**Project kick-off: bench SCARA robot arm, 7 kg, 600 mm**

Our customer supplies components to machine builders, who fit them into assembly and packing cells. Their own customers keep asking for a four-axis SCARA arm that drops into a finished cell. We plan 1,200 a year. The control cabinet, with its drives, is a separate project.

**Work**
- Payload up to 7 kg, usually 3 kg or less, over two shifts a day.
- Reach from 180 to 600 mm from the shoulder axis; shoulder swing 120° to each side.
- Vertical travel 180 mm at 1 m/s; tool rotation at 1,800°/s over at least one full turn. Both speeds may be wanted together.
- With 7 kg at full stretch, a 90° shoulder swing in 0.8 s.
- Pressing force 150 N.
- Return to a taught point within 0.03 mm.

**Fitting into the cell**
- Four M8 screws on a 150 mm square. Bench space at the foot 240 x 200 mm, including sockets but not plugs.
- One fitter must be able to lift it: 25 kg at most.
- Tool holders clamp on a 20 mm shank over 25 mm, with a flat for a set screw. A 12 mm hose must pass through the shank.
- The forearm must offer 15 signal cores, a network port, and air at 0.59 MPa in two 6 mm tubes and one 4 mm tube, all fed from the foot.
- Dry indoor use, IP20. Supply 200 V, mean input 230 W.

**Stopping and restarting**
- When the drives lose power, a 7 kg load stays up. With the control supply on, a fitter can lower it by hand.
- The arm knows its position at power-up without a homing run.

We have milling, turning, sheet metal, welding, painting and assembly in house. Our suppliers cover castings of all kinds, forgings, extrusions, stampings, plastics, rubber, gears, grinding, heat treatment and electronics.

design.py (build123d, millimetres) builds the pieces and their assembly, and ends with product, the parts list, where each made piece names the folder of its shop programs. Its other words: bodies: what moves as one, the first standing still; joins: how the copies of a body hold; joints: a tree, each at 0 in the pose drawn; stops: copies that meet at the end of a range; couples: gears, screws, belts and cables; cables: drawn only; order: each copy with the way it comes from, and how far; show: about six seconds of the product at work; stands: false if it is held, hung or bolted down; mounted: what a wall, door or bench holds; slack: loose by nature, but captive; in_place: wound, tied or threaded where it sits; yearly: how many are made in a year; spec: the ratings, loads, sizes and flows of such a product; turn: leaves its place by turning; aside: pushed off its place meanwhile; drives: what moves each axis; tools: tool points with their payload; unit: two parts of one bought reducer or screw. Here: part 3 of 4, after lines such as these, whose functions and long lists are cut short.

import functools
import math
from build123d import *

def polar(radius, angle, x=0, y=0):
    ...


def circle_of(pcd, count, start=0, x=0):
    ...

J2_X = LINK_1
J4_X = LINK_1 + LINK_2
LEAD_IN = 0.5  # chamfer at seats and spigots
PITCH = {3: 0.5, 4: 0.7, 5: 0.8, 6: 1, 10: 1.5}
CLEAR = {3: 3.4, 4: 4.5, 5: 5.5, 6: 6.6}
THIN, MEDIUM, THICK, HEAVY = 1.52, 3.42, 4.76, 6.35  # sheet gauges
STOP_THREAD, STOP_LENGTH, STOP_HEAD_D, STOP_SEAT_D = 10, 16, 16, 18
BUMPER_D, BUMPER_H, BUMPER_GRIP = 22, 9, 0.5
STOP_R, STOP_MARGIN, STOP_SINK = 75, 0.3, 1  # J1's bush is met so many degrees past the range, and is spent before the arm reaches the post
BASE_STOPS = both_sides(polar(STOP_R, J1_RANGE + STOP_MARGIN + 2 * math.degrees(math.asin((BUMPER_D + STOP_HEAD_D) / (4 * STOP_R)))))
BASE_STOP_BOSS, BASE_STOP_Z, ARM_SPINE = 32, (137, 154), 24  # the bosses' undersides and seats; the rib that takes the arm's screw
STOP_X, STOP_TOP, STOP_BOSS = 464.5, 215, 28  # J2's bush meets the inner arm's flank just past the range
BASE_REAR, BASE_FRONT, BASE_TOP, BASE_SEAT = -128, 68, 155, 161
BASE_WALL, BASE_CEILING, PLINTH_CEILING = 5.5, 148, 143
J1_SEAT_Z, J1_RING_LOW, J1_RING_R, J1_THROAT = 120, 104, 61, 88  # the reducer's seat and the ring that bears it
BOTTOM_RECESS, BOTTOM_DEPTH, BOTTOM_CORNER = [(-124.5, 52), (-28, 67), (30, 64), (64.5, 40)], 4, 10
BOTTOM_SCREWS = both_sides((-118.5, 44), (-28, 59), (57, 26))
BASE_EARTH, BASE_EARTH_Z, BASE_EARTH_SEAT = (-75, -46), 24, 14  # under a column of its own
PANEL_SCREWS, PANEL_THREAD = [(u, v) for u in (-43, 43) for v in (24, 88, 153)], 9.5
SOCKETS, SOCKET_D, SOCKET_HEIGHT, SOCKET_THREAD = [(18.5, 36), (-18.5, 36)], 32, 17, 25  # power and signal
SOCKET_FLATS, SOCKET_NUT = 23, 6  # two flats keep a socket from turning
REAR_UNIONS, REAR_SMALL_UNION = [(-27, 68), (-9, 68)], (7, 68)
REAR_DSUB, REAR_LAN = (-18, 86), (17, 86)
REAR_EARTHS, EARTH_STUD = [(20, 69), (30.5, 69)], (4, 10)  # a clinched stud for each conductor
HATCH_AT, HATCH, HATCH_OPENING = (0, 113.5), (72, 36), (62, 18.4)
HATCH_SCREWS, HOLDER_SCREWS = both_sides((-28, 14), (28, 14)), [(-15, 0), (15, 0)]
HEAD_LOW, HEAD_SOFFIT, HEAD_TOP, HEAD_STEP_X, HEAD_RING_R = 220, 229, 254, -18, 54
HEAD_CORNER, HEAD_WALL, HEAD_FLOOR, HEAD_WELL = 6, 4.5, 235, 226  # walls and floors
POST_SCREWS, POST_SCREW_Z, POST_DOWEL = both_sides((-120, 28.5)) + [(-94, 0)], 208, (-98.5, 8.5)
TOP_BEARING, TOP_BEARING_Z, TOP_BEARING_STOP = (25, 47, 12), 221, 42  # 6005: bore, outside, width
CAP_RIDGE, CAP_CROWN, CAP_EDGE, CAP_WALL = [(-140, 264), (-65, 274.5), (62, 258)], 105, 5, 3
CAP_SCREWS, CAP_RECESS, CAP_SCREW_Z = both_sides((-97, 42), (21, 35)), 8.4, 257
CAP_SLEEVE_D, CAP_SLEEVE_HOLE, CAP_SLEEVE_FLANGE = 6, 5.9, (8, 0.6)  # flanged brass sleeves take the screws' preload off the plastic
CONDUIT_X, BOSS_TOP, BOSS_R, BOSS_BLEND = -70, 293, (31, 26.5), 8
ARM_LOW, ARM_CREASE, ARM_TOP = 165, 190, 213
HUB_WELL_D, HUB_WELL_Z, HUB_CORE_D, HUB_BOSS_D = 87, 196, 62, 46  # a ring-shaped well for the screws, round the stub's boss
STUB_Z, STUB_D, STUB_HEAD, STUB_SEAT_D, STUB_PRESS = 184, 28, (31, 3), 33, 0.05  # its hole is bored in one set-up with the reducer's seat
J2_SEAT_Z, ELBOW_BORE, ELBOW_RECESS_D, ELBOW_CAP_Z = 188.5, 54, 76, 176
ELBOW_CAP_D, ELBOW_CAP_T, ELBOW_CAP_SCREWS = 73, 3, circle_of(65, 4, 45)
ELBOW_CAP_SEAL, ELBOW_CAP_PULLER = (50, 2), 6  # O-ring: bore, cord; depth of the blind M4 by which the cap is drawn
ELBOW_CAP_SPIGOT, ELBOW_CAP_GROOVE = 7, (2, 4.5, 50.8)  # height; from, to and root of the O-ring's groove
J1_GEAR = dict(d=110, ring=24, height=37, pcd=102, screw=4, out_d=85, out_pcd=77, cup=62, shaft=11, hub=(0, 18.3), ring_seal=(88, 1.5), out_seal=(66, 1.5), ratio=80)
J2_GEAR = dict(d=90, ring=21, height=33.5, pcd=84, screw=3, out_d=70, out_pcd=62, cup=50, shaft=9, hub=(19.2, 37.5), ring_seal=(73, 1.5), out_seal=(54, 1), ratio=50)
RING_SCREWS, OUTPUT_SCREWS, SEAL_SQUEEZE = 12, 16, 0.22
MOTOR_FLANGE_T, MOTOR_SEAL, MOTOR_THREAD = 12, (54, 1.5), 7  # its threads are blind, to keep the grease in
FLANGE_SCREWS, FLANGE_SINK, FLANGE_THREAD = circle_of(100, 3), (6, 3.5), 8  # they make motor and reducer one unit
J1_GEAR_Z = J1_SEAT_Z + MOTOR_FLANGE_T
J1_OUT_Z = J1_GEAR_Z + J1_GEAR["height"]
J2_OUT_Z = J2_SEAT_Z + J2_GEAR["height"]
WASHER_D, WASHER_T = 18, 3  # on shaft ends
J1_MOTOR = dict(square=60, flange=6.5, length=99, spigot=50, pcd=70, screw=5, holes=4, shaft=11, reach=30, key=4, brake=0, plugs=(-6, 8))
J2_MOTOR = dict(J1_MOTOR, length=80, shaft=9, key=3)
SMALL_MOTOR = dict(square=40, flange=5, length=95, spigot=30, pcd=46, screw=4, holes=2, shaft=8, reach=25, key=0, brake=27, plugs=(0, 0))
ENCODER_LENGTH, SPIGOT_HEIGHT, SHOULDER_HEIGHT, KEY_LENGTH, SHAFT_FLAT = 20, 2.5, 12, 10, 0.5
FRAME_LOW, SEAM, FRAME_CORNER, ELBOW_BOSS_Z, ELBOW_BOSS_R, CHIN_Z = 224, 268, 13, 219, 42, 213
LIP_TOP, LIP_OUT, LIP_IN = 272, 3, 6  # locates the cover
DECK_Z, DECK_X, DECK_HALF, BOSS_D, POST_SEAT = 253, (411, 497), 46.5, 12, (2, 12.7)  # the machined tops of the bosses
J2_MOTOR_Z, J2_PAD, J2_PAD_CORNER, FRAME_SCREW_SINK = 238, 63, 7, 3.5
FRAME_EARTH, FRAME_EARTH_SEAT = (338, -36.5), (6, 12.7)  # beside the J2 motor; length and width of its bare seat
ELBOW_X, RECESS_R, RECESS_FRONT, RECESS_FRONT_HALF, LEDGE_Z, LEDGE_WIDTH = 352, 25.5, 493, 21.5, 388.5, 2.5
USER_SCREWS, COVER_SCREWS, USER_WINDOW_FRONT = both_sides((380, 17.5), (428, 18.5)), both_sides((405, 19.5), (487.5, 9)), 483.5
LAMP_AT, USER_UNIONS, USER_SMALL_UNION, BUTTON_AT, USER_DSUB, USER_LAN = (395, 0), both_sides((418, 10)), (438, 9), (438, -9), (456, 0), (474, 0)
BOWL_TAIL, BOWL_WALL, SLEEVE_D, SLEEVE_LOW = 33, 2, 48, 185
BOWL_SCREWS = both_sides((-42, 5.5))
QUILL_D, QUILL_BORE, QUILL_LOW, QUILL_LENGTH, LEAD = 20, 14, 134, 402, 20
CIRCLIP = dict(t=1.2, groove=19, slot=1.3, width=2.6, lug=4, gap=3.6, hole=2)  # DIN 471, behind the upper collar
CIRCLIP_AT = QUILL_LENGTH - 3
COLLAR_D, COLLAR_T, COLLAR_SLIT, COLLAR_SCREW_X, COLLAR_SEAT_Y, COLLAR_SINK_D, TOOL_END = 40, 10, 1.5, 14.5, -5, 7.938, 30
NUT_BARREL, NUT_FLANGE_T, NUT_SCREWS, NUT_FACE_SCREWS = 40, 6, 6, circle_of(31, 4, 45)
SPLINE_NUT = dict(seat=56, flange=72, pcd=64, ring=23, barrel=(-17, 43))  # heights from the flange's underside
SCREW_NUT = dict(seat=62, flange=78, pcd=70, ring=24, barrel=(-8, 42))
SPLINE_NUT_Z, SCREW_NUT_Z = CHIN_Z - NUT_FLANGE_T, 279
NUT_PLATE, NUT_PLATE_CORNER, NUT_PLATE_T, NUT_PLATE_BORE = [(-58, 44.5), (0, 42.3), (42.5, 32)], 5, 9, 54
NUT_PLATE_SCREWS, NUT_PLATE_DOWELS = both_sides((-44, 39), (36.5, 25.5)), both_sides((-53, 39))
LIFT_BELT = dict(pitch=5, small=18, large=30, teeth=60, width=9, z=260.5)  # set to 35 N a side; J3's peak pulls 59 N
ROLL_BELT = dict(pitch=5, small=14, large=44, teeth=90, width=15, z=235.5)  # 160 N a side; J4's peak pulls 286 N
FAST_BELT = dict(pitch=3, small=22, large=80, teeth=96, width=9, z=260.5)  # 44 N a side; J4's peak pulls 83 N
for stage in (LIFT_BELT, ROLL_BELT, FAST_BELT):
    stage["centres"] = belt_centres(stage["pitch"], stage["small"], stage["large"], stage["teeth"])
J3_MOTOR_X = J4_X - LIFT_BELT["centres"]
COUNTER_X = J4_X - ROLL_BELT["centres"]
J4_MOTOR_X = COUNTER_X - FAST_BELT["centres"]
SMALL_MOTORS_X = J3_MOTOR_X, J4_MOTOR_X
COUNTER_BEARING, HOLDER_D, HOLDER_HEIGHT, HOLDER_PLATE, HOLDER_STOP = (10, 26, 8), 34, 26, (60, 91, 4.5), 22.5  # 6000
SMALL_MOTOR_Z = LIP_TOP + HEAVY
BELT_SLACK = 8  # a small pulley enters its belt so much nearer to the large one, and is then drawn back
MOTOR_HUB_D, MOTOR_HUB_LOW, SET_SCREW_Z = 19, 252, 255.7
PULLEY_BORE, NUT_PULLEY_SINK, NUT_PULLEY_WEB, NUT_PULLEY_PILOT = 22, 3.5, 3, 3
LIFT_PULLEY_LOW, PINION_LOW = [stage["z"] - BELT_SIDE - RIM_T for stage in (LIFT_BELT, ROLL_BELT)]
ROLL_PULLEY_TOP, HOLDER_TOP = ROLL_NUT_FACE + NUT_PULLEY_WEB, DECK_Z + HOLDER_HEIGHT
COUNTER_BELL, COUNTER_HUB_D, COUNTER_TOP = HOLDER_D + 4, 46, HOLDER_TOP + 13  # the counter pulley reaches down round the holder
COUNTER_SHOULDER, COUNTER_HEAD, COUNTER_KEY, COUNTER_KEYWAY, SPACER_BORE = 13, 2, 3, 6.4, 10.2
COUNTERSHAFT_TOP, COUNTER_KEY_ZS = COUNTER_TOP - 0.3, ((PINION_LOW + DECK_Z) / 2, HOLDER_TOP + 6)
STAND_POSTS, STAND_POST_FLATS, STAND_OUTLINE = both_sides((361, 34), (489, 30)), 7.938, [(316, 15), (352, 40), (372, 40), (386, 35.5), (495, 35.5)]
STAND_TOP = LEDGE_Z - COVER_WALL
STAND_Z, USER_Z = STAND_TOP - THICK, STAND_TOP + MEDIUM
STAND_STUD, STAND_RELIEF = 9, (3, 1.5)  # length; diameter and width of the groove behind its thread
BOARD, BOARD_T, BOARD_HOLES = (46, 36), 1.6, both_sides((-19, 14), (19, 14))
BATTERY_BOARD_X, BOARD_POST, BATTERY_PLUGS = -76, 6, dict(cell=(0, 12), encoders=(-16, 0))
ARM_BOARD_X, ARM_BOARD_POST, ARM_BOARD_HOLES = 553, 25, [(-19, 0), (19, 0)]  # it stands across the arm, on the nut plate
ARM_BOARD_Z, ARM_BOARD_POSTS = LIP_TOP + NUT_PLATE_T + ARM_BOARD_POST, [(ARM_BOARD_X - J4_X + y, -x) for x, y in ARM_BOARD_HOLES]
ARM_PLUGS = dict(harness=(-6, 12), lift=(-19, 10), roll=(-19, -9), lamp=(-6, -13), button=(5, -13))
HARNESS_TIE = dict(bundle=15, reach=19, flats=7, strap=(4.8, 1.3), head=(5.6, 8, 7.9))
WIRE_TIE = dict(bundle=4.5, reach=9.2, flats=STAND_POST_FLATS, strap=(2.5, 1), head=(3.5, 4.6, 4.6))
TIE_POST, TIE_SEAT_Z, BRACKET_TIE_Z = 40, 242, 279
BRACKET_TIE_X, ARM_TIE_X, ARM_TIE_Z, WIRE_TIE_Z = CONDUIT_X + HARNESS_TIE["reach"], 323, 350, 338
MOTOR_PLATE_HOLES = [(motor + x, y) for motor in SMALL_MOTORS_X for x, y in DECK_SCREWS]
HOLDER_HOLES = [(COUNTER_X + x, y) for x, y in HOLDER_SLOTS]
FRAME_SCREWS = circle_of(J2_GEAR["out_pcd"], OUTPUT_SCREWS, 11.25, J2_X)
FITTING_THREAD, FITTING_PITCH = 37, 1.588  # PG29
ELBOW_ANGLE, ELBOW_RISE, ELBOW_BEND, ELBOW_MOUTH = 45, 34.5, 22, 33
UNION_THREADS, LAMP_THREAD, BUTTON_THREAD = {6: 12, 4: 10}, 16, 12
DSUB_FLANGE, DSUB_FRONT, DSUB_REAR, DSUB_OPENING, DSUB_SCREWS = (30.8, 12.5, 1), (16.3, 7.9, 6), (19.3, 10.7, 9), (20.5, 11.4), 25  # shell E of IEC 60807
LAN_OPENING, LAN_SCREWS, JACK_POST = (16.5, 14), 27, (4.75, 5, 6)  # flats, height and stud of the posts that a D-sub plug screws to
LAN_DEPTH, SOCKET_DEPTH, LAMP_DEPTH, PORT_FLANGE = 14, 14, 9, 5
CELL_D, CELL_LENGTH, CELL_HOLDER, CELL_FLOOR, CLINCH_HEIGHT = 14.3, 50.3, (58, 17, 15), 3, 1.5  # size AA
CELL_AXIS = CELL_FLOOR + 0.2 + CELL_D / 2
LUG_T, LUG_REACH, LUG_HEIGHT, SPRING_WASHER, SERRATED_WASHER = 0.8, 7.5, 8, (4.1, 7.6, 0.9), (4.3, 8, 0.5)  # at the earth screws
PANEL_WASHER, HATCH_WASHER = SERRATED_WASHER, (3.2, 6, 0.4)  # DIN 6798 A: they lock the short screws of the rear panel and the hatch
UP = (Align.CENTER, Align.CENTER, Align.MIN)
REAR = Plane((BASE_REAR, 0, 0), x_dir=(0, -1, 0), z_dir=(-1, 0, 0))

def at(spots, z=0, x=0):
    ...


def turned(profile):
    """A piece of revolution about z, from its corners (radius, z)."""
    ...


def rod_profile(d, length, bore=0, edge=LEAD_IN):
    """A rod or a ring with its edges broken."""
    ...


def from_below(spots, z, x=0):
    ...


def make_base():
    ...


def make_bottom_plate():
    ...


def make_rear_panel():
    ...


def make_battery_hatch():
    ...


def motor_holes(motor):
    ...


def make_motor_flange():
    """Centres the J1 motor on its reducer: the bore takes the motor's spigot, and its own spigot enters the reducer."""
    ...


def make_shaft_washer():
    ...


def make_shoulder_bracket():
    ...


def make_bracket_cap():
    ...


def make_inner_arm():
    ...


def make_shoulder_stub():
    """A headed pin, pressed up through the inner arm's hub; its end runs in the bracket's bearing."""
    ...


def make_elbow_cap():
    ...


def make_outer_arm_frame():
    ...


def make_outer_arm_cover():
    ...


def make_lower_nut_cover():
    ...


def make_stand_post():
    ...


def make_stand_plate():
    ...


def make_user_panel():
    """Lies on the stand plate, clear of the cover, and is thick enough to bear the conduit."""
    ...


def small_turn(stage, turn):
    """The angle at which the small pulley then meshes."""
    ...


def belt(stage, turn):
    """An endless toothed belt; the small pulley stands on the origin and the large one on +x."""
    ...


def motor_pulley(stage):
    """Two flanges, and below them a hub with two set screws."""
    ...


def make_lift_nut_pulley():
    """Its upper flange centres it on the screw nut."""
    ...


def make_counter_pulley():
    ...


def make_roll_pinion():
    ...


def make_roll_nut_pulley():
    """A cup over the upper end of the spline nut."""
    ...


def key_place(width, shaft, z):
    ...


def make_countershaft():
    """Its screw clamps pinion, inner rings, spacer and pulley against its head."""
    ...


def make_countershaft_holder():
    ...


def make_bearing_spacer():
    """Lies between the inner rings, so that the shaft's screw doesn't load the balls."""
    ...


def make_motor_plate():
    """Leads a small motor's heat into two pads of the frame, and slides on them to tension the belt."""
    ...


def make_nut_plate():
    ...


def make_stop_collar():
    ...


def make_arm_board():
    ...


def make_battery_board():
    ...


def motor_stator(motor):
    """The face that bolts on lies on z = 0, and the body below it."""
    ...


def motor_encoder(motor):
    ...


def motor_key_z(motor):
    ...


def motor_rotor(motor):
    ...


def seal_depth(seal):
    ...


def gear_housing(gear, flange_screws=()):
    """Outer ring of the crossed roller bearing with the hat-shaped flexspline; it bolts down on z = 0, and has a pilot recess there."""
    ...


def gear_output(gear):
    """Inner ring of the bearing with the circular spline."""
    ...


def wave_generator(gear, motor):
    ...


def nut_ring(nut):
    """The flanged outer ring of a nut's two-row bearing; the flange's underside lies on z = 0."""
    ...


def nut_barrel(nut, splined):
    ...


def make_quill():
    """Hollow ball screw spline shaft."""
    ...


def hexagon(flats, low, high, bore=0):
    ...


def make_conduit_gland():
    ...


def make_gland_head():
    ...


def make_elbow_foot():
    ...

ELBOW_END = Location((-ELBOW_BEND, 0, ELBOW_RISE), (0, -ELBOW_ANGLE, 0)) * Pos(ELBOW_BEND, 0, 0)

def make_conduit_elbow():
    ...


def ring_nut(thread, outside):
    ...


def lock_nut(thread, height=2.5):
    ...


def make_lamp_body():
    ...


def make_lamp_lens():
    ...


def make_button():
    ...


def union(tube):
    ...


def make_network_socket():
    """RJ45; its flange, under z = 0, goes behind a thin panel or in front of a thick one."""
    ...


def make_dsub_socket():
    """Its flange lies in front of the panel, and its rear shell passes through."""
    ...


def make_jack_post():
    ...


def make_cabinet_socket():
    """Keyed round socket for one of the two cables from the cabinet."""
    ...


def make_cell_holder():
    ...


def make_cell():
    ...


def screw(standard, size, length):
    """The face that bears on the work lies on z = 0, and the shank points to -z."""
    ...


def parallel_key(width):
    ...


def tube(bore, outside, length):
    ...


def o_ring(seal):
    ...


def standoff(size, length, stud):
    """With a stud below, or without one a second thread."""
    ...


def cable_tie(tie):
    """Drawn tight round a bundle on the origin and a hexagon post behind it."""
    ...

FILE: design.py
def make_circlip():
    """Sprung into its groove, with its gap on -y."""
    inner, width, lug = CIRCLIP["groove"] / 2, CIRCLIP["width"], CIRCLIP["lug"]
    across = (CIRCLIP["gap"] + lug) / 2
    with BuildPart() as ring:
        with BuildSketch():
            with Locations((0, 0.2 * width)):
                Circle(inner + 0.8 * width)
            with Locations((-across, -0.6 * inner), (across, -0.6 * inner)):
                Rectangle(lug, inner + lug, align=(Align.CENTER, Align.MAX))
            Circle(inner + lug, mode=Mode.INTERSECT)
            Circle(inner, mode=Mode.SUBTRACT)
            Rectangle(CIRCLIP["gap"], inner + 2 * lug, align=(Align.CENTER, Align.MAX), mode=Mode.SUBTRACT)
            with Locations([(side * across, -math.sqrt((inner + lug / 2) ** 2 - across**2)) for side in (-1, 1)]):
                Circle(CIRCLIP["hole"] / 2, mode=Mode.SUBTRACT)
        extrude(amount=CIRCLIP["t"])
    return ring.part


def make_dowel():
    return turned([(0, 0), (1.6, 0), (2, 0.4), (2, 11.6), (1.6, 12), (0, 12)])


def make_clinch_nut():
    return turned([(1.5, -0.9), (2.1, -0.9), (2.1, 0), (3.15, 0), (3.15, CLINCH_HEIGHT), (1.5, CLINCH_HEIGHT)])


def make_cap_sleeve():
    """Stands on the bracket's boss; the screw bears on its flange, which holds the cap down."""
    bore, r, length, (flange, thick) = CLEAR[4] / 2, CAP_SLEEVE_D / 2, CAP_SCREW_Z - HEAD_TOP, CAP_SLEEVE_FLANGE
    return turned([(bore, 0), (r - 0.2, 0), (r, 0.4), (r, length), (flange / 2, length), (flange / 2, length + thick), (bore, length + thick)])


def make_earth_lug():
    with BuildPart() as lug:
        with BuildSketch():
            Circle(8.5 / 2)
            Rectangle(LUG_REACH, 3.4, align=(Align.MIN, Align.CENTER))
            Circle(4.3 / 2, mode=Mode.SUBTRACT)
        extrude(amount=LUG_T)
        with Locations((LUG_REACH, 0)):
            Cylinder(2, LUG_HEIGHT, align=UP)
    return lug.part


def make_earth_nut():
    with BuildPart() as nut:
        add(hexagon(7, 0, 3.2, 4))
        add(turned([(0, 0), (3.3, 0), (4.1, 0.46), (4.1, 2.74), (3.3, 3.2), (0, 3.2)]), mode=Mode.INTERSECT)
    return nut.part


def make_earth_stud():
    r, length = EARTH_STUD[0] / 2, EARTH_STUD[1]
    return turned([(0, 0), (r, 0), (r, length - LEAD_IN), (r - LEAD_IN, length), (0, length)])


def make_bumper():
    """A urethane bush, stretched over the head of a stop screw."""
    return turned(rod_profile(BUMPER_D, BUMPER_H, STOP_HEAD_D - BUMPER_GRIP, 0.3))


# Where the units stand

FLIP = Rot(180, 0, 0)
J1_MOTOR_AT = Pos(0, 0, J1_SEAT_Z)
J2_MOTOR_AT = Pos(J2_X, 0, J2_MOTOR_Z) * FLIP
J3_MOTOR_AT = Pos(J3_MOTOR_X, 0, SMALL_MOTOR_Z) * FLIP
J4_MOTOR_AT = Pos(J4_MOTOR_X, 0, SMALL_MOTOR_Z) * FLIP
J1_CASE_AT, J2_CASE_AT, J3_CASE_AT, J4_CASE_AT = J1_MOTOR_AT * Rot(0, 0, 180), J2_MOTOR_AT * Rot(0, 0, -90), J3_MOTOR_AT * Rot(0, 0, 180), J4_MOTOR_AT * Rot(0, 0, 90)
J1_GEAR_AT, J2_GEAR_AT = Pos(0, 0, J1_GEAR_Z), Pos(J2_X, 0, J2_SEAT_Z)
J1_WASHER_Z, J2_WASHER_Z = J1_GEAR_Z + J1_GEAR["hub"][1], J2_SEAT_Z + J2_GEAR["hub"][0]
J3_TURN, COUNTER_TURN = small_turn(LIFT_BELT, 0), small_turn(ROLL_BELT, 0)
J4_TURN = small_turn(FAST_BELT, COUNTER_TURN)
J3_AXIS, COUNTER_AXIS, J4_AXIS = Location((J3_MOTOR_X, 0, 0), J3_TURN), Location((COUNTER_X, 0, 0), COUNTER_TURN), Location((J4_MOTOR_X, 0, 0), J4_TURN)
COLLAR_ZS = QUILL_LOW + TOOL_END, QUILL_LOW + CIRCLIP_AT - COLLAR_T
BUFFER = 22, 40, 6  # the collars land on these rings
BUFFER_ZS = SPLINE_NUT_Z + SPLINE_NUT["barrel"][0] - BUFFER[2], SCREW_NUT_Z + SCREW_NUT["barrel"][1]
OUTSIDE = REAR.location * Pos(0, 0, THIN)  # the outer face of the rear panel
HATCH_ON = OUTSIDE * Pos(*HATCH_AT)
CELL_HOLDER_ON = HATCH_ON * Pos(0, 0, -CLINCH_HEIGHT)
BOTTOM_Z = BOTTOM_DEPTH - MEDIUM
BATTERY_BOARD_Z = BOTTOM_DEPTH + BOARD_POST
UNION_PLACES = [Pos(*spot, USER_Z) for spot in USER_UNIONS] + [OUTSIDE * Pos(*spot) for spot in REAR_UNIONS]
SMALL_UNION_PLACES = [Pos(*USER_SMALL_UNION, USER_Z), OUTSIDE * Pos(*REAR_SMALL_UNION)]
DSUB_PLACES = [Location((*USER_DSUB, USER_Z), 90), OUTSIDE * Pos(*REAR_DSUB)]
LAN_PLACES = [Location((*USER_LAN, USER_Z + PORT_FLANGE), 90), REAR.location * Pos(*REAR_LAN)]
DSUB_HOLES, LAN_HOLES = [[place * Pos(side * pitch / 2, 0) for place in places for side in (-1, 1)] for places, pitch in ((DSUB_PLACES, DSUB_SCREWS), (LAN_PLACES, LAN_SCREWS))]
BEHIND, BELOW_PANEL = Pos(0, 0, -THIN), Pos(0, 0, -MEDIUM)
AT_EARTH_STUDS = [REAR.location * Pos(*spot) * FLIP for spot in REAR_EARTHS]  # on the inner face of the rear panel
LUGS = [Location((*BASE_EARTH, BASE_EARTH_Z), 90) * FLIP, Pos(*FRAME_EARTH, J2_MOTOR_Z), *[place * Location((0, 0, SERRATED_WASHER[2]), 90) for place in AT_EARTH_STUDS]]
ON_LUGS = [lug * Pos(0, 0, LUG_T) for lug in LUGS]
ON_SPRING_WASHERS = [place * Pos(0, 0, SPRING_WASHER[2]) for place in ON_LUGS]
BRACKET_TIE_AT = Location((CONDUIT_X, 0, BRACKET_TIE_Z), 180)
ARM_TIE_AT = Pos(ARM_TIE_X + HARNESS_TIE["reach"], 0, ARM_TIE_Z)
WIRE_TIE_AT = Location((*STAND_POSTS[3], WIRE_TIE_Z), 60) * Pos(WIRE_TIE["reach"], 0)

# Screws by their job: standard, size, length. All in the drives, stops and collars go in with threadlocker
SCREWS = {
    "Bottom screw": ("ISO10642", 3, 10),
    "Rear panel screw": ("ISO7380", 4, 10),
    "Hatch screw": ("ISO7380", 3, 6),
    "Cell holder screw": ("ISO10642", 3, 6),
    "Board screw": ("ISO7380", 3, 6),
    "Earth screw": ("ISO4762", 4, 8),
    "J1 motor screw": ("ISO4762", 5, 12),
    "J2 motor screw": ("ISO4762", 5, 16),
    "Shaft screw": ("ISO4762", 4, 10),
    "J1 ring screw": ("ISO4762", 4, 45),
    "J1 output screw": ("ISO4762", 4, 35),
    "Flange screw": ("ISO4762", 3, 14),
    "Stop screw": ("ISO4762", STOP_THREAD, STOP_LENGTH),
    "Elbow stop screw": ("ISO4762", STOP_THREAD, STOP_LENGTH),
    "Bracket screw": ("ISO4762", 5, 55),
    "Cap screw": ("ISO7380", 4, 12),
    "J2 ring screw": ("ISO4762", 3, 30),
    "J2 output screw": ("ISO4762", 3, 20),
    "Elbow cap screw": ("ISO4762", 3, 10),
    "Spline nut screw": ("ISO7380", 4, 16),
    "Screw nut screw": ("ISO4762", 4, 12),
    "Nut plate screw": ("ISO4762", 4, 16),
    "Roll pulley screw": ("ISO4762", 3, 10),
    "Lift pulley screw": ("ISO4762", 3, 14),
    "Deck screw": ("ISO4762", 4, 14),
    "Motor plate screw": ("ISO4762", 4, 16),
    "Small motor screw": ("ISO4762", 4, 10),
    "Lift set screw": ("ISO4026", 4, 6),
    "Roll set screw": ("ISO4026", 4, 6),
    "Collar screw": ("ISO4762", 4, 14),
    "Bowl screw": ("ISO4762", 3, 8),
    "Stand screw": ("ISO10642", 4, 12),
    "User panel screw": ("ISO7380", 3, 8),
    "Cover screw": ("ISO7380", 3, 6),
    "User port screw": ("ISO7380", 3, 8),
    "Rear port screw": ("ISO7380", 3, 6),
}


def screws(job, places):
    return [(place if isinstance(place, Location) else Pos(place)) * screw(*SCREWS[job]) for place in places]


def each(places, piece):
    return [(place if isinstance(place, Location) else Pos(place)) * piece for place in places]


def set_screws(job, axis):
    return screws(job, [axis * Location((0, 0, SET_SCREW_Z), turn) * Location((SMALL_MOTOR["shaft"] / 2 - SHAFT_FLAT + SCREWS[job][2], 0, 0), (0, 90, 0)) for turn in (0, 90)])


def on_motor(place, motor):
    return [place * spot for spot in from_below(motor_holes(motor), -motor["flange"])]


HOLDER_SEATS, MOTOR_PLATE_SEATS = at(HOLDER_HOLES, DECK_Z + HOLDER_PLATE[2]), at(MOTOR_PLATE_HOLES, SMALL_MOTOR_Z)
WASHER_M4 = 4.3, 9, 0.8

if __name__ == "__main__":
    small_stator, small_encoder, small_rotor = motor_stator(SMALL_MOTOR), motor_encoder(SMALL_MOTOR), motor_rotor(SMALL_MOTOR)
    counter_bearing_zs = [(COUNTER_X, 0, z) for z in (DECK_Z, HOLDER_TOP - COUNTER_BEARING[2])]
    assembly = Compound(
        children=[
            Location() * make_base(),  # Base-1
            Pos(0, 0, BOTTOM_Z) * make_bottom_plate(),  # Bottom plate-1
            *screws("Bottom screw", from_below(BOTTOM_SCREWS, BOTTOM_Z)),  # Bottom screw
            *each(at(BOARD_HOLES, BOTTOM_DEPTH, BATTERY_BOARD_X), standoff(3, BOARD_POST, 3)),  # Board post
            Pos(BATTERY_BOARD_X, 0, BATTERY_BOARD_Z) * make_battery_board(),  # Battery board-1
            *each(at(ARM_BOARD_POSTS, ARM_BOARD_Z - ARM_BOARD_POST, J4_X), standoff(3, ARM_BOARD_POST, 6)),  # Arm board post
            Location((ARM_BOARD_X, 0, ARM_BOARD_Z), -90) * make_arm_board(),  # Arm board-1
            *screws("Board screw", at(BOARD_HOLES, BATTERY_BOARD_Z + BOARD_T, BATTERY_BOARD_X) + at(ARM_BOARD_POSTS, ARM_BOARD_Z + BOARD_T, J4_X)),  # Board screw
            REAR.location * make_rear_panel(),  # Rear panel-1
            *each([OUTSIDE * Pos(*spot) for spot in PANEL_SCREWS], tube(*PANEL_WASHER)),  # Panel lock washer
            *screws("Rear panel screw", [OUTSIDE * Pos(*spot, PANEL_WASHER[2]) for spot in PANEL_SCREWS]),  # Rear panel screw
            *each([OUTSIDE * Pos(*spot) for spot in SOCKETS[:1]], make_cabinet_socket()),  # Power socket
            *each([OUTSIDE * Pos(*spot) for spot in SOCKETS[1:]], make_cabinet_socket()),  # Signal socket
            *each([REAR.location * Pos(*spot) for spot in SOCKETS], lock_nut(SOCKET_THREAD, SOCKET_NUT)),  # Socket nut
            *each(LUGS, make_earth_lug()),  # Earth lug

            *each(ON_LUGS, tube(*SPRING_WASHER)),  # Spring washer
            *screws("Earth screw", ON_SPRING_WASHERS[:2]),  # Earth screw
            *each([place * BEHIND for place in AT_EARTH_STUDS], make_earth_stud()),  # Earth stud
            *each(AT_EARTH_STUDS, tube(*SERRATED_WASHER)),  # Serrated washer
            *each(ON_SPRING_WASHERS[2:], make_earth_nut()),  # Earth nut
            HATCH_ON * make_battery_hatch(),  # Battery hatch-1
            *each([HATCH_ON * BEHIND * Pos(*spot) * FLIP for spot in HATCH_SCREWS] + [HATCH_ON * Pos(*spot) * FLIP for spot in HOLDER_SCREWS], make_clinch_nut()),  # Clinch nut
            *each([HATCH_ON * Pos(*spot, THIN) for spot in HATCH_SCREWS], tube(*HATCH_WASHER)),  # Hatch lock washer
            *screws("Hatch screw", [HATCH_ON * Pos(*spot, THIN + HATCH_WASHER[2]) for spot in HATCH_SCREWS]),  # Hatch screw
            CELL_HOLDER_ON * make_cell_holder(),  # Cell holder-1
            *screws("Cell holder screw", [CELL_HOLDER_ON * place for place in from_below(HOLDER_SCREWS, -CELL_FLOOR)]),  # Cell holder screw
            CELL_HOLDER_ON * Location((-CELL_LENGTH / 2, 0, -CELL_AXIS), (0, 90, 0)) * make_cell(),  # Lithium cell-1
            J1_MOTOR_AT * make_motor_flange(),  # Motor flange-1
            J1_MOTOR_AT * Pos(0, 0, seal_depth(MOTOR_SEAL) / 2) * o_ring(MOTOR_SEAL),  # J1 motor seal-1
            J1_CASE_AT * motor_stator(J1_MOTOR),  # J1 motor-1
            J1_CASE_AT * motor_encoder(J1_MOTOR),  # J1 encoder-1
            J1_MOTOR_AT * motor_rotor(J1_MOTOR),  # J1 rotor-1
            J1_MOTOR_AT * key_place(J1_MOTOR["key"], J1_MOTOR["shaft"], motor_key_z(J1_MOTOR)) * parallel_key(J1_MOTOR["key"]),  # J1 key-1
            J1_GEAR_AT * gear_housing(J1_GEAR, FLANGE_SCREWS),  # J1 flexspline-1
            J1_GEAR_AT * gear_output(J1_GEAR),  # J1 circular spline-1
            J1_GEAR_AT * wave_generator(J1_GEAR, J1_MOTOR),  # J1 wave generator-1
            J1_GEAR_AT * Pos(0, 0, seal_depth(J1_GEAR["ring_seal"]) / 2) * o_ring(J1_GEAR["ring_seal"]),  # J1 ring seal-1
            Pos(0, 0, J1_OUT_Z - seal_depth(J1_GEAR["out_seal"]) / 2) * o_ring(J1_GEAR["out_seal"]),  # J1 output seal-1
            *screws("J1 ring screw", at(circle_of(J1_GEAR["pcd"], RING_SCREWS, 15), J1_GEAR_Z + J1_GEAR["ring"])),  # J1 ring screw
            *screws("Flange screw", from_below(FLANGE_SCREWS, J1_SEAT_Z + FLANGE_SINK[1])),  # Flange screw
            *screws("J1 motor screw", on_motor(J1_CASE_AT, J1_MOTOR)),  # J1 motor screw
            *screws("J2 motor screw", on_motor(J2_CASE_AT, J2_MOTOR)),  # J2 motor screw
            *each([Pos(0, 0, J1_WASHER_Z), Pos(J2_X, 0, J2_WASHER_Z) * FLIP, Pos(COUNTER_X, 0, COUNTER_TOP)], make_shaft_washer()),  # Shaft washer
            *screws("Shaft screw", [Pos(0, 0, J1_WASHER_Z + WASHER_T), Pos(J2_X, 0, J2_WASHER_Z - WASHER_T) * FLIP, Pos(COUNTER_X, 0, COUNTER_TOP + WASHER_T)]),  # Shaft screw
            Location() * make_inner_arm(),  # Inner arm-1
            *screws("J1 output screw", at(circle_of(J1_GEAR["out_pcd"], OUTPUT_SCREWS, 11.25), HUB_WELL_Z)),  # J1 output screw
            *screws("Stop screw", from_below([(STOP_R, 0)], ARM_LOW + STOP_SINK) + at(BASE_STOPS, BASE_STOP_Z[1])),  # Stop screw
            Pos(STOP_R, 0, ARM_LOW - BUMPER_H) * make_bumper(),  # Shoulder bumper-1
            Pos(0, 0, STUB_Z) * make_shoulder_stub(),  # Shoulder stub-1
            Pos(0, 0, TOP_BEARING_Z) * tube(TOP_BEARING[0], 32, TOP_BEARING[2]),  # Top bearing inner-1
            Pos(0, 0, TOP_BEARING_Z) * tube(32.1, *TOP_BEARING[1:]),  # Top bearing outer-1
            Location() * make_shoulder_bracket(),  # Shoulder bracket-1
            *each(at([POST_DOWEL], BASE_SEAT - 6) + at(NUT_PLATE_DOWELS, LIP_TOP - 6, J4_X), make_dowel()),  # Dowel
            *screws("Bracket screw", at(POST_SCREWS, POST_SCREW_Z)),  # Bracket screw
            Location() * make_bracket_cap(),  # Bracket cap-1
            *each(at(CAP_SCREWS, HEAD_TOP), make_cap_sleeve()),  # Cap sleeve
            *screws("Cap screw", at(CAP_SCREWS, CAP_SCREW_Z + CAP_SLEEVE_FLANGE[1])),  # Cap screw
            Pos(CONDUIT_X, 0, BOSS_TOP) * make_conduit_gland(),  # Conduit gland-1
            Pos(CONDUIT_X, 0, BOSS_TOP) * make_gland_head(),  # Gland head-1
            Pos(BRACKET_TIE_X, 0, TIE_SEAT_Z) * standoff(4, TIE_POST, 8),  # Bracket tie post-1
            Pos(ARM_TIE_X, 0, STAND_Z - TIE_POST) * standoff(4, TIE_POST, 0),  # Arm tie post-1
            *each([BRACKET_TIE_AT, ARM_TIE_AT], cable_tie(HARNESS_TIE)),  # Harness tie
            WIRE_TIE_AT * cable_tie(WIRE_TIE),  # Wire tie-1
            *each([(CONDUIT_X, 0, BOSS_TOP - CAP_WALL), (ELBOW_X, 0, STAND_TOP)], ring_nut(FITTING_THREAD, 44)),  # Conduit nut
            J2_GEAR_AT * gear_housing(J2_GEAR),  # J2 flexspline-1
            J2_GEAR_AT * gear_output(J2_GEAR),  # J2 circular spline-1
            J2_GEAR_AT * wave_generator(J2_GEAR, J2_MOTOR),  # J2 wave generator-1
            J2_GEAR_AT * Pos(0, 0, seal_depth(J2_GEAR["ring_seal"]) / 2) * o_ring(J2_GEAR["ring_seal"]),  # J2 ring seal-1
            Pos(J2_X, 0, J2_OUT_Z - seal_depth(J2_GEAR["out_seal"]) / 2) * o_ring(J2_GEAR["out_seal"]),  # J2 output seal-1
            *screws("J2 ring screw", at(circle_of(J2_GEAR["pcd"], RING_SCREWS, 15), J2_SEAT_Z + J2_GEAR["ring"], J2_X)),  # J2 ring screw
            Pos(J2_X, 0, ELBOW_CAP_Z) * make_elbow_cap(),  # Elbow cap-1
            Pos(J2_X, 0, ELBOW_CAP_Z + sum(ELBOW_CAP_GROOVE[:2]) / 2) * o_ring(ELBOW_CAP_SEAL),  # Elbow cap seal-1
            *screws("Elbow cap screw", from_below(ELBOW_CAP_SCREWS, ELBOW_CAP_Z - ELBOW_CAP_T, J2_X)),  # Elbow cap screw
            Location() * make_outer_arm_frame(),  # Outer arm frame-1
            *screws("J2 output screw", at(FRAME_SCREWS, J2_MOTOR_Z - FRAME_SCREW_SINK)),  # J2 output screw
            J2_CASE_AT * motor_stator(J2_MOTOR),  # J2 motor-1
            J2_CASE_AT * motor_encoder(J2_MOTOR),  # J2 encoder-1
            J2_MOTOR_AT * motor_rotor(J2_MOTOR),  # J2 rotor-1
            J2_MOTOR_AT * key_place(J2_MOTOR["key"], J2_MOTOR["shaft"], motor_key_z(J2_MOTOR)) * parallel_key(J2_MOTOR["key"]),  # J2 key-1
            Pos(STOP_X, 0, STOP_TOP - BUMPER_H) * make_bumper(),  # Elbow stop-1
            *screws("Elbow stop screw", from_below([(STOP_X, 0)], STOP_TOP)),  # Elbow stop screw
            Pos(J4_X, 0, SPLINE_NUT_Z) * nut_ring(SPLINE_NUT),  # Spline nut ring-1
            Pos(J4_X, 0, SPLINE_NUT_Z) * nut_barrel(SPLINE_NUT, True),  # Spline nut-1
            *screws("Spline nut screw", from_below(circle_of(SPLINE_NUT["pcd"], NUT_SCREWS), SPLINE_NUT_Z, J4_X)),  # Spline nut screw
            Pos(J4_X, 0, 0) * make_roll_nut_pulley(),  # Roll nut pulley-1
            *screws("Roll pulley screw", at(NUT_FACE_SCREWS, ROLL_PULLEY_TOP, J4_X)),  # Roll pulley screw
            Pos(COUNTER_X, 0, ROLL_BELT["z"]) * belt(ROLL_BELT, 0),  # Roll belt-1
            Pos(COUNTER_X, 0, DECK_Z) * make_countershaft_holder(),  # Countershaft holder-1
            *each(counter_bearing_zs, tube(COUNTER_BEARING[0], 15.1, COUNTER_BEARING[2])),  # Counter bearing inner
            *each(counter_bearing_zs, tube(15.2, *COUNTER_BEARING[1:])),  # Counter bearing outer
            Pos(COUNTER_X, 0, DECK_Z + COUNTER_BEARING[2]) * make_bearing_spacer(),  # Bearing spacer-1
            COUNTER_AXIS * make_countershaft(),  # Countershaft-1
            *each([COUNTER_AXIS * key_place(COUNTER_KEY, COUNTER_BEARING[0], z) for z in COUNTER_KEY_ZS], parallel_key(COUNTER_KEY)),  # Counter key
            COUNTER_AXIS * make_roll_pinion(),  # Roll pinion-1
            COUNTER_AXIS * make_counter_pulley(),  # Counter pulley-1
            Pos(J4_MOTOR_X, 0, FAST_BELT["z"]) * belt(FAST_BELT, COUNTER_TURN),  # Fast belt-1
            J4_AXIS * motor_pulley(FAST_BELT),  # Roll motor pulley-1
            *set_screws("Roll set screw", J4_AXIS),  # Roll set screw
            *each(HOLDER_SEATS + MOTOR_PLATE_SEATS, tube(*WASHER_M4)),  # Slot washer
            *screws("Deck screw", [(x, y, z + WASHER_M4[2]) for x, y, z in HOLDER_SEATS]),  # Deck screw
            *screws("Motor plate screw", [(x, y, z + WASHER_M4[2]) for x, y, z in MOTOR_PLATE_SEATS]),  # Motor plate screw
            *each([(x, 0, LIP_TOP) for x in SMALL_MOTORS_X], make_motor_plate()),  # Motor plate
            J3_CASE_AT * small_stator,  # J3 motor-1
            J3_CASE_AT * small_encoder,  # J3 encoder-1
            J3_MOTOR_AT * Rot(0, 0, -90 - J3_TURN) * small_rotor,  # J3 rotor-1
            J4_CASE_AT * small_stator,  # J4 motor-1
            J4_CASE_AT * small_encoder,  # J4 encoder-1
            J4_MOTOR_AT * Rot(0, 0, -90 - J4_TURN) * small_rotor,  # J4 rotor-1
            *screws("Small motor screw", on_motor(J3_CASE_AT, SMALL_MOTOR) + on_motor(J4_CASE_AT, SMALL_MOTOR)),  # Small motor screw
            J3_AXIS * motor_pulley(LIFT_BELT),  # Lift motor pulley-1
            *set_screws("Lift set screw", J3_AXIS),  # Lift set screw
            Pos(J3_MOTOR_X, 0, LIFT_BELT["z"]) * belt(LIFT_BELT, 0),  # Lift belt-1
            Pos(J4_X, 0, LIP_TOP) * make_nut_plate(),  # Nut plate-1
            *screws("Nut plate screw", at(NUT_PLATE_SCREWS, LIP_TOP + NUT_PLATE_T, J4_X)),  # Nut plate screw
            Pos(J4_X, 0, SCREW_NUT_Z) * nut_ring(SCREW_NUT),  # Screw nut ring-1
            Pos(J4_X, 0, SCREW_NUT_Z) * nut_barrel(SCREW_NUT, False),  # Screw nut-1
            *screws("Screw nut screw", at(circle_of(SCREW_NUT["pcd"], NUT_SCREWS), SCREW_NUT_Z + NUT_FLANGE_T, J4_X)),  # Screw nut screw
            Pos(J4_X, 0, 0) * make_lift_nut_pulley(),  # Lift nut pulley-1
            *screws("Lift pulley screw", from_below(NUT_FACE_SCREWS, LIFT_PULLEY_LOW + NUT_PULLEY_SINK, J4_X)),  # Lift pulley screw
            Pos(J4_X, 0, QUILL_LOW) * make_quill(),  # Quill-1
            *each([(J4_X, 0, z) for z in BUFFER_ZS], tube(*BUFFER)),  # Buffer
            *each([(J4_X, 0, z) for z in COLLAR_ZS], make_stop_collar()),  # Stop collar
            *screws("Collar screw", [Location((J4_X + COLLAR_SCREW_X, COLLAR_SEAT_Y, z + COLLAR_T / 2), (90, 0, 0)) for z in COLLAR_ZS]),  # Collar screw
            Pos(J4_X, 0, QUILL_LOW + CIRCLIP_AT) * make_circlip(),  # Quill circlip-1
            Pos(J4_X, 0, 0) * make_lower_nut_cover(),  # Lower nut cover-1
            *screws("Bowl screw", from_below(BOWL_SCREWS, CHIN_Z - BOWL_WALL - 0.5, J4_X)),  # Bowl screw
            *each(at(STAND_POSTS, DECK_Z), make_stand_post()),  # Stand post
            Pos(0, 0, STAND_Z) * make_stand_plate(),  # Stand plate-1
            *screws("Stand screw", at(STAND_POSTS + [(ARM_TIE_X, 0)], STAND_TOP)),  # Stand screw
            Location() * make_outer_arm_cover(),  # Outer arm cover-1
            *screws("Cover screw", at(COVER_SCREWS, LEDGE_Z)),  # Cover screw
            Pos(0, 0, STAND_TOP) * make_user_panel(),  # User panel-1
            *screws("User panel screw", at(USER_SCREWS, USER_Z)),  # User panel screw
            Pos(ELBOW_X, 0, USER_Z) * make_elbow_foot(),  # Elbow foot-1
            Pos(ELBOW_X, 0, USER_Z) * make_conduit_elbow(),  # Conduit elbow-1
            Pos(*LAMP_AT, USER_Z) * make_lamp_body(),  # Lamp-1
            Pos(*LAMP_AT, USER_Z) * make_lamp_lens(),  # Lamp lens-1
            Pos(*LAMP_AT, STAND_TOP) * lock_nut(LAMP_THREAD),  # Lamp nut-1
            Pos(*BUTTON_AT, USER_Z) * make_button(),  # Brake button-1
            Pos(*BUTTON_AT, STAND_TOP) * lock_nut(BUTTON_THREAD),  # Button nut-1
            *each(UNION_PLACES, union(6)),  # Air union
            *each([place * back for place, back in zip(UNION_PLACES, (BELOW_PANEL, BELOW_PANEL, BEHIND, BEHIND))], lock_nut(UNION_THREADS[6])),  # Union nut
            *each(SMALL_UNION_PLACES, union(4)),  # Small air union
            *each([place * back for place, back in zip(SMALL_UNION_PLACES, (BELOW_PANEL, BEHIND))], lock_nut(UNION_THREADS[4])),  # Small union nut
            *each(DSUB_PLACES, make_dsub_socket()),  # D-sub socket
            *each([hole * Pos(0, 0, DSUB_FLANGE[2]) for hole in DSUB_HOLES], make_jack_post()),  # Jack post
            *each(LAN_PLACES, make_network_socket()),  # Network socket
            *screws("User port screw", [hole * Pos(0, 0, -PORT_FLANGE) * BELOW_PANEL * FLIP for hole in LAN_HOLES[:2]]),  # User port screw
            *screws("Rear port screw", [hole * Pos(0, 0, THIN) for hole in LAN_HOLES[2:]]),  # Rear port screw
        ]
    )


# The product


def named(piece, last, first=1):
    return [f"{piece}-{k}" for k in range(first, last + 1)]


def ones(*pieces):
    return [f"{piece}-1" for piece in pieces]


def made(piece, material, finish, **more):
    return {piece: {"folder": piece.lower().replace(" ", "_"), "material": material, "finish": finish, **more}}


def bought(name, material, finish, grams, threads=(), **more):
    return {"bought": name, "material": material, "finish": finish, "grams": grams, **({"threads": list(threads)} if threads else {}), **more}


def thread(male, d, z0, z1, spot=(0, 0), pitch=None):
    return {"male": male, "d": d, "pitch": pitch or PITCH[d], "from": [*spot, z0], "to": [*spot, z1]}


def servo(axis, motor, name, grams):
    end = [thread(False, 4, motor["reach"], motor["reach"] - 10)] if motor["key"] else []
    return {
        f"{axis} motor": bought(name, "aluminium, copper and steel laminations", "black paint", round(0.68 * grams)),
        f"{axis} rotor": bought(name, "steel C45", "bright steel", round(0.24 * grams), end),
        f"{axis} encoder": bought(name, "PBT-GF30", "dark grey plastic", round(0.08 * grams)),
    }


def reducer(axis, gear, name, grams, flange_screws=()):
    holes = [thread(False, gear["screw"], gear["height"], gear["height"] - 11, spot) for spot in circle_of(gear["out_pcd"], OUTPUT_SCREWS, 11.25)]
    return {
        f"{axis} flexspline": bought(name, "alloy steel", "grey steel", round(0.45 * grams), [thread(False, 3, 0, FLANGE_THREAD, spot) for spot in flange_screws]),
        f"{axis} circular spline": bought(name, "bearing steel", "bright steel", round(0.42 * grams), holes),
        f"{axis} wave generator": bought(name, "alloy steel", "bright steel", round(0.13 * grams)),
        f"{axis} ring seal": {"bought": "ORING {}x{}".format(*gear["ring_seal"]), "material": "rubber NBR"},
        f"{axis} output seal": {"bought": "ORING {}x{}".format(*gear["out_seal"]), "material": "rubber NBR"},
    }


def timing_belt(stage, grams):
    name = f"timing belt HTD {stage['pitch']}M, {stage['width']} wide, endless, {stage['pitch'] * stage['teeth']} long, {stage['teeth']} teeth"
    return bought(name, "rubber", "black rubber", grams, flexible=True)


def timing_pulley(stage, wheel, how, grams, material="aluminium 6061", set_screws=False):
    name = f"timing pulley HTD {stage['pitch']}M, {stage[wheel]} teeth, {stage['width']} mm belt, {how}"
    ends = [[[*polar(d / 2, turn), SET_SCREW_Z] for d in (SMALL_MOTOR["shaft"], MOTOR_HUB_D)] for turn in (0, 90) if set_screws]
    return bought(name, material, "blackened steel" if "steel" in material else "aluminium", grams, [{**thread(False, 4, 0, 0), "from": a, "to": b} for a, b in ends])


def post(size, length, stud, grams):
    threads = [thread(True, size, -0.5, -stud) if stud else thread(False, size, 0, 2 * size), thread(False, size, length, length - min(2 * size, length - 1))]
    name = f"male-female hexagon standoff M{size} x {length} + {stud}" if stud else f"female-female hexagon standoff M{size} x {length}"
    return bought(f"{name}, steel", "steel", "zinc steel", grams, threads)


def nut(size, pitch, grams, height=2.5):
    return bought(f"hex lock nut M{size}x{pitch}, {height} high", "brass", "nickel", grams, [thread(False, size, 0, -height, pitch=pitch)])


def put(copies, way, travel):
    return {"put": [copies] if isinstance(copies, str) else copies, "from": list(way), "travel": travel}


def into_belt(copy, lift):
    """A small pulley goes down into its slack belt, and is drawn back."""
    return {"put": [copy], "path": [[BELT_SLACK, 0, 0], [0, 0, lift]]}


def group(name, first, *steps):
    return {"group": name, "steps": [{"put": [first] if isinstance(first, str) else first}, *steps]}


def small_drive(k, axis, job, turn):
    """A brake motor on its plate, with its pulley."""
    return group(
        f"{axis} drive", f"Motor plate-{k}",
        put(ones(f"{axis} motor", f"{axis} encoder", f"{axis} rotor"), ABOVE, 35),
        put(named("Small motor screw", 2 * k, 2 * k - 1), ABOVE, 110),
        put(f"{job} motor pulley-1", BELOW, 30),
        *[put(f"{job} set screw-{n + 1}", (*polar(1, turn + 90 * n), 0), 15) for n in range(2)],
    )


def way(body, *points):
    """Points on a cable's way; one without a direction takes it from its neighbours."""
    spots = [Vector(*p[:3]) for p in points]
    heading = lambda k: Vector(*points[k][3:]) if len(points[k]) > 3 else (spots[k] - spots[k - 1]).normalized() + (spots[k + 1] - spots[k]).normalized()
    return [[body, [round(v, 1) for v in spot], [round(v, 3) for v in heading(k).normalized()]] for k, spot in enumerate(spots)]


def conduit_way(inward=0, across=0):
    """The arch from the gland to the elbow, for a lane so far off the conduit's middle."""
    mouth = (Pos(ELBOW_X, 0, USER_Z) * ELBOW_END * Pos(0, 0, ELBOW_MOUTH - 8)).position
    arch = [("gland head", CONDUIT_X, BOSS_TOP + 12, 90), *ARCH, ("elbow head", mouth.X, mouth.Z, ELBOW_ANGLE - 90)]
    return [way(body, (*polar(inward, rise - 90, x, z)[:1], across, polar(inward, rise - 90, x, z)[1], polar(1, rise)[0], 0, polar(1, rise)[1]))[0] for body, x, z, rise in arch]


def harness(d, finish, lane, slot, in_base, in_arm):
    """One line from the base, up the post, through the conduit between its two ties, and into the outer arm."""
    (inward, across), (x, y) = lane, slot
    low, high = Vector(x, y, HEAD_FLOOR - 1), Vector(CONDUIT_X + inward, across, BRACKET_TIE_Z - 2)
    post_way = [(x, y, PLINTH_CEILING - 3, -0.05, 0, 1), (*low, *ABOVE), (*(low + high) / 2, 1, 0, 0.1), (*high, *ABOVE)]
    bend = Pos(ELBOW_X, 0, USER_Z) * ELBOW_END * Pos(-inward, across, 0)
    elbow_way = [(*bend.position, *-bend.z_axis.direction), (ELBOW_X - inward, across, USER_Z + ELBOW_RISE - 4, *BELOW)]
    tied = [(ELBOW_X - inward, across, STAND_TOP - 4, *BELOW), (ARM_TIE_AT.position.X - inward, across, ARM_TIE_Z, *BELOW)]
    through = way("base", *in_base, *post_way) + conduit_way(inward, across) + way("elbow head", *elbow_way) + way("outer arm", *tied, *in_arm)
    return {"d": d, "finish": finish, "through": through}


def lead(d, finish, body, *points):
    return {"d": d, "finish": finish, "through": way(body, *points)}


def pair(body, *points):
    """A red and a black wire side by side."""
    red, black, across = [], [], Vector(0.3, 1, 0)
    for _, spot, heading in way(body, *points):
        across = 0.8 * (across - Vector(heading) * across.dot(Vector(heading))).normalized()
        red.append((*(Vector(spot) + across), *heading))
        black.append((*(Vector(spot) - across), *heading))
    return [lead(1.5, "red pvc", body, *red), lead(1.5, "black pvc", body, *black)]


def in_wire_tie(d, angle, heading):
    """The place of a cable or a pair, d across, in the bundle on the stand's post."""
    return *(WIRE_TIE_AT * Pos(*polar(WIRE_TIE["bundle"] - d / 2, angle))).position, *heading


def on_arm_board(plug, *heading):
    return ARM_BOARD_X + ARM_PLUGS[plug][1], -ARM_PLUGS[plug][0], ARM_BOARD_Z + BOARD_T + 2, *heading


def on_battery_board(plug, *heading):
    return BATTERY_BOARD_X + BATTERY_PLUGS[plug][0], BATTERY_PLUGS[plug][1], BATTERY_BOARD_Z + BOARD_T + 2, *heading


def in_lug(k):
    """The mouth of an earth lug, and the way in which its wire comes."""
    mouth = LUGS[k] * Pos(LUG_REACH, 0, LUG_HEIGHT - 1)
    return *mouth.position, *-mouth.z_axis.direction


def from_socket(side, dy, dz, y):
    """From the back of the power (-1) or signal (1) socket up to the post."""
    return [(BASE_REAR - THIN + SOCKET_DEPTH, side * SOCKETS[0][0] + dy, SOCKETS[0][1] + dz, 1, 0, 0), (-82, (side * SOCKETS[0][0] + y) / 2, 82, 0, 0, 1)]


ARCH = [("inner arm", -50, 434, 71), ("inner arm", 108, 537, 0)]  # body, x, z, and the angle at which the conduit rises there
ABOVE, BELOW, BEHIND_BASE, FORWARD = (0, 0, 1), (0, 0, -1), (-1, 0, 0), (1, 0, 0)
J3_PLUGS_X = J3_MOTOR_X - SMALL_MOTOR["square"] / 2 - 10
WHITE, EARTH = "#f2f2f0 paint", "green and yellow pvc"
COVER_TILT = {"at": [-200, 0, 330], "axis": [0, -1, 0], "angle": 1.3}  # it comes off the lip nose first
COVER_WAY = [[-21, 0, 21], [0, 0, 41], [-110, 0, 110]]  # then over the screw nut and back along the conduit, where it waits
SERVO_100 = "AC servo motor 100 W 200 V, 40 square, 0.32 N m, 6000 rpm, 23 bit absolute encoder, holding brake 0.32 N m 24 V 6 W"  # without J4's brake the load would unscrew the quill
BALL_SCREW = f"ball screw spline shaft 20 x 20, hollow, {QUILL_LENGTH} long, circlip groove, with rotary ball screw nut in a two-row ball bearing, 4000 rpm"
BALL_SPLINE = "rotary ball spline nut 20 in a two-row bearing"
BUMPER = f"urethane bush {STOP_HEAD_D - BUMPER_GRIP} x {BUMPER_D} x {BUMPER_H}, 90 Shore A"
GLAND, ELBOW = "straight swivel fitting PG29 for 40 mm conduit", "45 degree swivel fitting PG29 for 40 mm conduit"
QUILL = ["Quill-1", *named("Stop collar", 2), *named("Collar screw", 2), "Quill circlip-1"]
LAMP = "panel indicator lamp 16 mm, LED, 24 V DC 0.5 W, amber"

product = {
    "name": "Four-axis SCARA robot, 7 kg, 600 mm",
    "yearly": 1200,
    "pieces": {
        **made("Base", "aluminium A356", WHITE),  # used as cast: the reducers' screws grip over 9 mm, where a thread bears twice their preload
        **made("Shoulder bracket", "aluminium A356", WHITE),
        **made("Inner arm", "aluminium A356", WHITE),
        **made("Outer arm frame", "aluminium A356", WHITE, threads=[thread(False, 4, DECK_Z, DECK_Z - 11.5, spot) for spot in STAND_POSTS]),
        **made("Bracket cap", "ABS", "#f2f2f0 plastic"),
        **made("Outer arm cover", "ABS", "#f2f2f0 plastic"),
        **made("Lower nut cover", "ABS", "#f2f2f0 plastic"),
        **made("Bottom plate", "mild steel S235", "zinc steel"),
        **made("Rear panel", "steel DC01", WHITE),
        **made("Battery hatch", "steel DC01", WHITE),
        **made("User panel", "mild steel S235", "dark grey paint"),
        **made("Motor plate", "aluminium 5052-H32", "aluminium"),
        **made("Stand plate", "aluminium 5052-H32", "aluminium"),
        **made("Stand post", "free-cutting steel 11SMnPb30", "blackened steel", threads=[thread(True, 4, -STAND_RELIEF[1], -STAND_STUD)]),
        **made("Motor flange", "aluminium 6061-T6", "aluminium"),
        **made("Elbow cap", "aluminium 6061-T6", "aluminium"),
        **made("Nut plate", "aluminium 6061-T6", "aluminium"),
        **made("Countershaft holder", "aluminium 6061-T6", "aluminium"),
        **made("Countershaft", "steel C45", "blackened steel"),
        **made("Shoulder stub", "steel C45", "blackened steel"),
        **made("Shaft washer", "free-cutting steel 11SMnPb30", "blackened steel"),
        **made("Bearing spacer", "free-cutting steel 11SMnPb30", "blackened steel"),
        **made("Stop collar", "steel C45", "nickel"),
        **made("Battery board", "FR4", "green"),
        **made("Arm board", "FR4", "green"),
        **servo("J1", J1_MOTOR, "AC servo motor 400 W 200 V, 60 square, 1.27 N m, 6000 rpm, sealed shaft 11, 23 bit absolute encoder", 1200),
        **servo("J2", J2_MOTOR, "AC servo motor 200 W 200 V, 60 square, 0.64 N m, 6000 rpm, sealed shaft 9, 23 bit absolute encoder", 820),
        **servo("J3", SMALL_MOTOR, SERVO_100, 660),

        **servo("J4", SMALL_MOTOR, SERVO_100, 660),
        **reducer("J1", J1_GEAR, "strain wave reducer, hat unit 25 with crossed roller bearing, 80 to 1, 63 N m", 1310, FLANGE_SCREWS),
        **reducer("J2", J2_GEAR, "strain wave reducer, hat unit 20 with crossed roller bearing, 50 to 1, 25 N m", 810),
        "Quill": bought(BALL_SCREW, "hardened shaft steel", "bright steel", 480),
        "Screw nut": bought(BALL_SCREW, "bearing steel", "bright steel", 400, [thread(False, 3, SCREW_NUT["barrel"][0], SCREW_NUT["barrel"][0] + 8, spot) for spot in NUT_FACE_SCREWS]),
        "Screw nut ring": bought(BALL_SCREW, "bearing steel", "grey steel", 340),
        "Spline nut": bought(BALL_SPLINE, "bearing steel", "bright steel", 440, [thread(False, 3, SPLINE_NUT["barrel"][1], SPLINE_NUT["barrel"][1] - 8, spot) for spot in NUT_FACE_SCREWS]),
        "Spline nut ring": bought(BALL_SPLINE, "bearing steel", "grey steel", 240),
        "Lift motor pulley": timing_pulley(LIFT_BELT, "small", "two flanges, bore 8", 20, set_screws=True),
        "Lift nut pulley": timing_pulley(LIFT_BELT, "large", "two flanges, stepped bore 22 and 40, four holes", 45),
        "Roll motor pulley": timing_pulley(FAST_BELT, "small", "two flanges, bore 8", 13, set_screws=True),
        "Counter pulley": timing_pulley(FAST_BELT, "large", "one flange, long hub, stepped bore 10 and 38, keyway", 165),
        "Roll pinion": timing_pulley(ROLL_BELT, "small", "two flanges, bore 10, keyway", 31, "steel C45"),
        "Roll nut pulley": timing_pulley(ROLL_BELT, "large", "one flange, stepped bore 22 and 40, four holes", 123),
        "Lift belt": timing_belt(LIFT_BELT, 10),
        "Roll belt": timing_belt(ROLL_BELT, 25),
        "Fast belt": timing_belt(FAST_BELT, 6),
        "Top bearing inner": {"bought": "BEARING 6005"},  # with C3 clearance
        "Top bearing outer": {"bought": "BEARING 6005"},
        "Counter bearing inner": {"bought": "BEARING 6000"},
        "Counter bearing outer": {"bought": "BEARING 6000"},
        "J1 key": bought("parallel key DIN6885 A 4 x 4 x 10, steel C45", "steel C45", "bright steel", 1.2),
        "J2 key": bought("parallel key DIN6885 A 3 x 3 x 10, steel C45", "steel C45", "bright steel", 0.66),
        "Counter key": bought("parallel key DIN6885 A 3 x 3 x 10, steel C45", "steel C45", "bright steel", 0.66),
        "Elbow cap seal": {"bought": "ORING {}x{}".format(*ELBOW_CAP_SEAL), "material": "rubber NBR"},
        "J1 motor seal": {"bought": "ORING {}x{}".format(*MOTOR_SEAL), "material": "rubber NBR"},  # the J2 motor, which stands above its grease, has liquid gasket instead
        "Earth lug": bought("crimp ring terminal M4, bent 90 degrees, 1.5-2.5 mm2", "copper, tinned", "tin", 0.9),
        "Spring washer": bought("spring lock washer M4, DIN 127 B, 4.1 x 7.6 x 0.9", "zinc steel", "zinc steel", 0.2),
        "Serrated washer": bought("serrated lock washer M4, DIN 6798 A, 4.3 x 8 x 0.5", "zinc steel", "zinc steel", 0.15),
        "Panel lock washer": bought("serrated lock washer M4, DIN 6798 A, {} x {} x {}".format(*PANEL_WASHER), "zinc steel", "zinc steel", 0.15),
        "Hatch lock washer": bought("serrated lock washer M3, DIN 6798 A, {} x {} x {}".format(*HATCH_WASHER), "zinc steel", "zinc steel", 0.06),
        "Cap sleeve": bought(f"flanged compression limiter for M4, knurled sleeve {CAP_SLEEVE_D} x {CAP_SCREW_Z - HEAD_TOP}, brass", "brass", "nickel", 0.5),
        "Earth stud": {"bought": "STUD M{}x{}".format(*EARTH_STUD)},
        "Earth nut": {"bought": "ISO4032 M4"},
        "Dowel": {"bought": "ISO2338 4x12"},
        "Clinch nut": {"bought": "CLINCH M3"},
        "Slot washer": {"bought": "ISO7089 M4"},
        "Board post": post(3, BOARD_POST, 3, 1.2),
        "Arm board post": post(3, ARM_BOARD_POST, 6, 4.8),
        "Bracket tie post": post(4, TIE_POST, 8, 13),
        "Arm tie post": post(4, TIE_POST, 0, 12),
        "Harness tie": bought("cable tie 4.8 x 200, nylon, 220 N", "pa66", "black plastic", 1.2, flexible=True),
        "Wire tie": bought("cable tie 2.5 x 100, nylon, 80 N", "pa66", "black plastic", 0.3, flexible=True),
        "Shoulder bumper": bought(BUMPER, "TPU", "light grey plastic", 1.9),
        "Elbow stop": bought(BUMPER, "TPU", "light grey plastic", 1.9),
        "Quill circlip": bought("shaft circlip DIN 471 20 x 1.2, groove 19 x 1.3", "spring steel", "blackened spring steel", 1.3),
        "Buffer": bought("self-adhesive urethane buffer ring {} x {} x {}".format(*BUFFER), "rubber", "black rubber", 6.3),
        "Conduit gland": bought(GLAND, "PA6", "black plastic", 9, [thread(True, FITTING_THREAD, 0, -10, pitch=FITTING_PITCH)]),
        "Gland head": bought(GLAND, "PA6", "black plastic", 11),
        "Elbow foot": bought(ELBOW, "PA6", "black plastic", 28, [thread(True, FITTING_THREAD, 0, -9, pitch=FITTING_PITCH)]),
        "Conduit elbow": bought(ELBOW, "PA6", "black plastic", 32),
        "Conduit nut": bought("slotted ring nut PG29", "brass", "nickel", 16, [thread(False, FITTING_THREAD, 0, -5, pitch=FITTING_PITCH)]),
        "Power socket": bought("circular panel connector M25 with two flats, 17 poles and earth, 250 V 13 A, keyed", "PA6-GF30 V0", "black plastic", 35, [thread(True, SOCKET_THREAD, 0, -SOCKET_DEPTH, pitch=1.5)]),
        "Signal socket": bought("circular panel connector M25 with two flats, 26 poles, 60 V 3 A, keyed", "PA6-GF30 V0", "black plastic", 35, [thread(True, SOCKET_THREAD, 0, -SOCKET_DEPTH, pitch=1.5)]),
        "Socket nut": nut(SOCKET_THREAD, 1.5, 10, SOCKET_NUT),
        "Lamp": bought(LAMP, "PC", "black plastic", 8, [thread(True, LAMP_THREAD, 0, -LAMP_DEPTH, pitch=1), thread(False, 14, 21, 17, pitch=0.75)]),
        "Lamp lens": bought(LAMP, "PC", "#e8900c plastic", 2, [thread(True, 14, 21, 18, pitch=0.75)]),
        "Lamp nut": nut(LAMP_THREAD, 1, 2.4),
        "Brake button": bought("brake release push button, M12 barrel, momentary, 24 V 2 A", "stainless steel 304", "stainless steel", 6, [thread(True, BUTTON_THREAD, 0, -12, pitch=0.75)]),
        "Button nut": nut(BUTTON_THREAD, 0.75, 1.2),
        "Air union": bought("push-in bulkhead union M12, 6 mm tube, 10 bar", "brass", "nickel", 14, [thread(True, UNION_THREADS[6], 0, -10, pitch=1)]),
        "Union nut": nut(UNION_THREADS[6], 1, 1.2),
        "Small air union": bought("push-in bulkhead union M10, 4 mm tube, 10 bar", "brass", "nickel", 10, [thread(True, UNION_THREADS[4], 0, -10, pitch=1)]),
        "Small union nut": nut(UNION_THREADS[4], 1, 1),
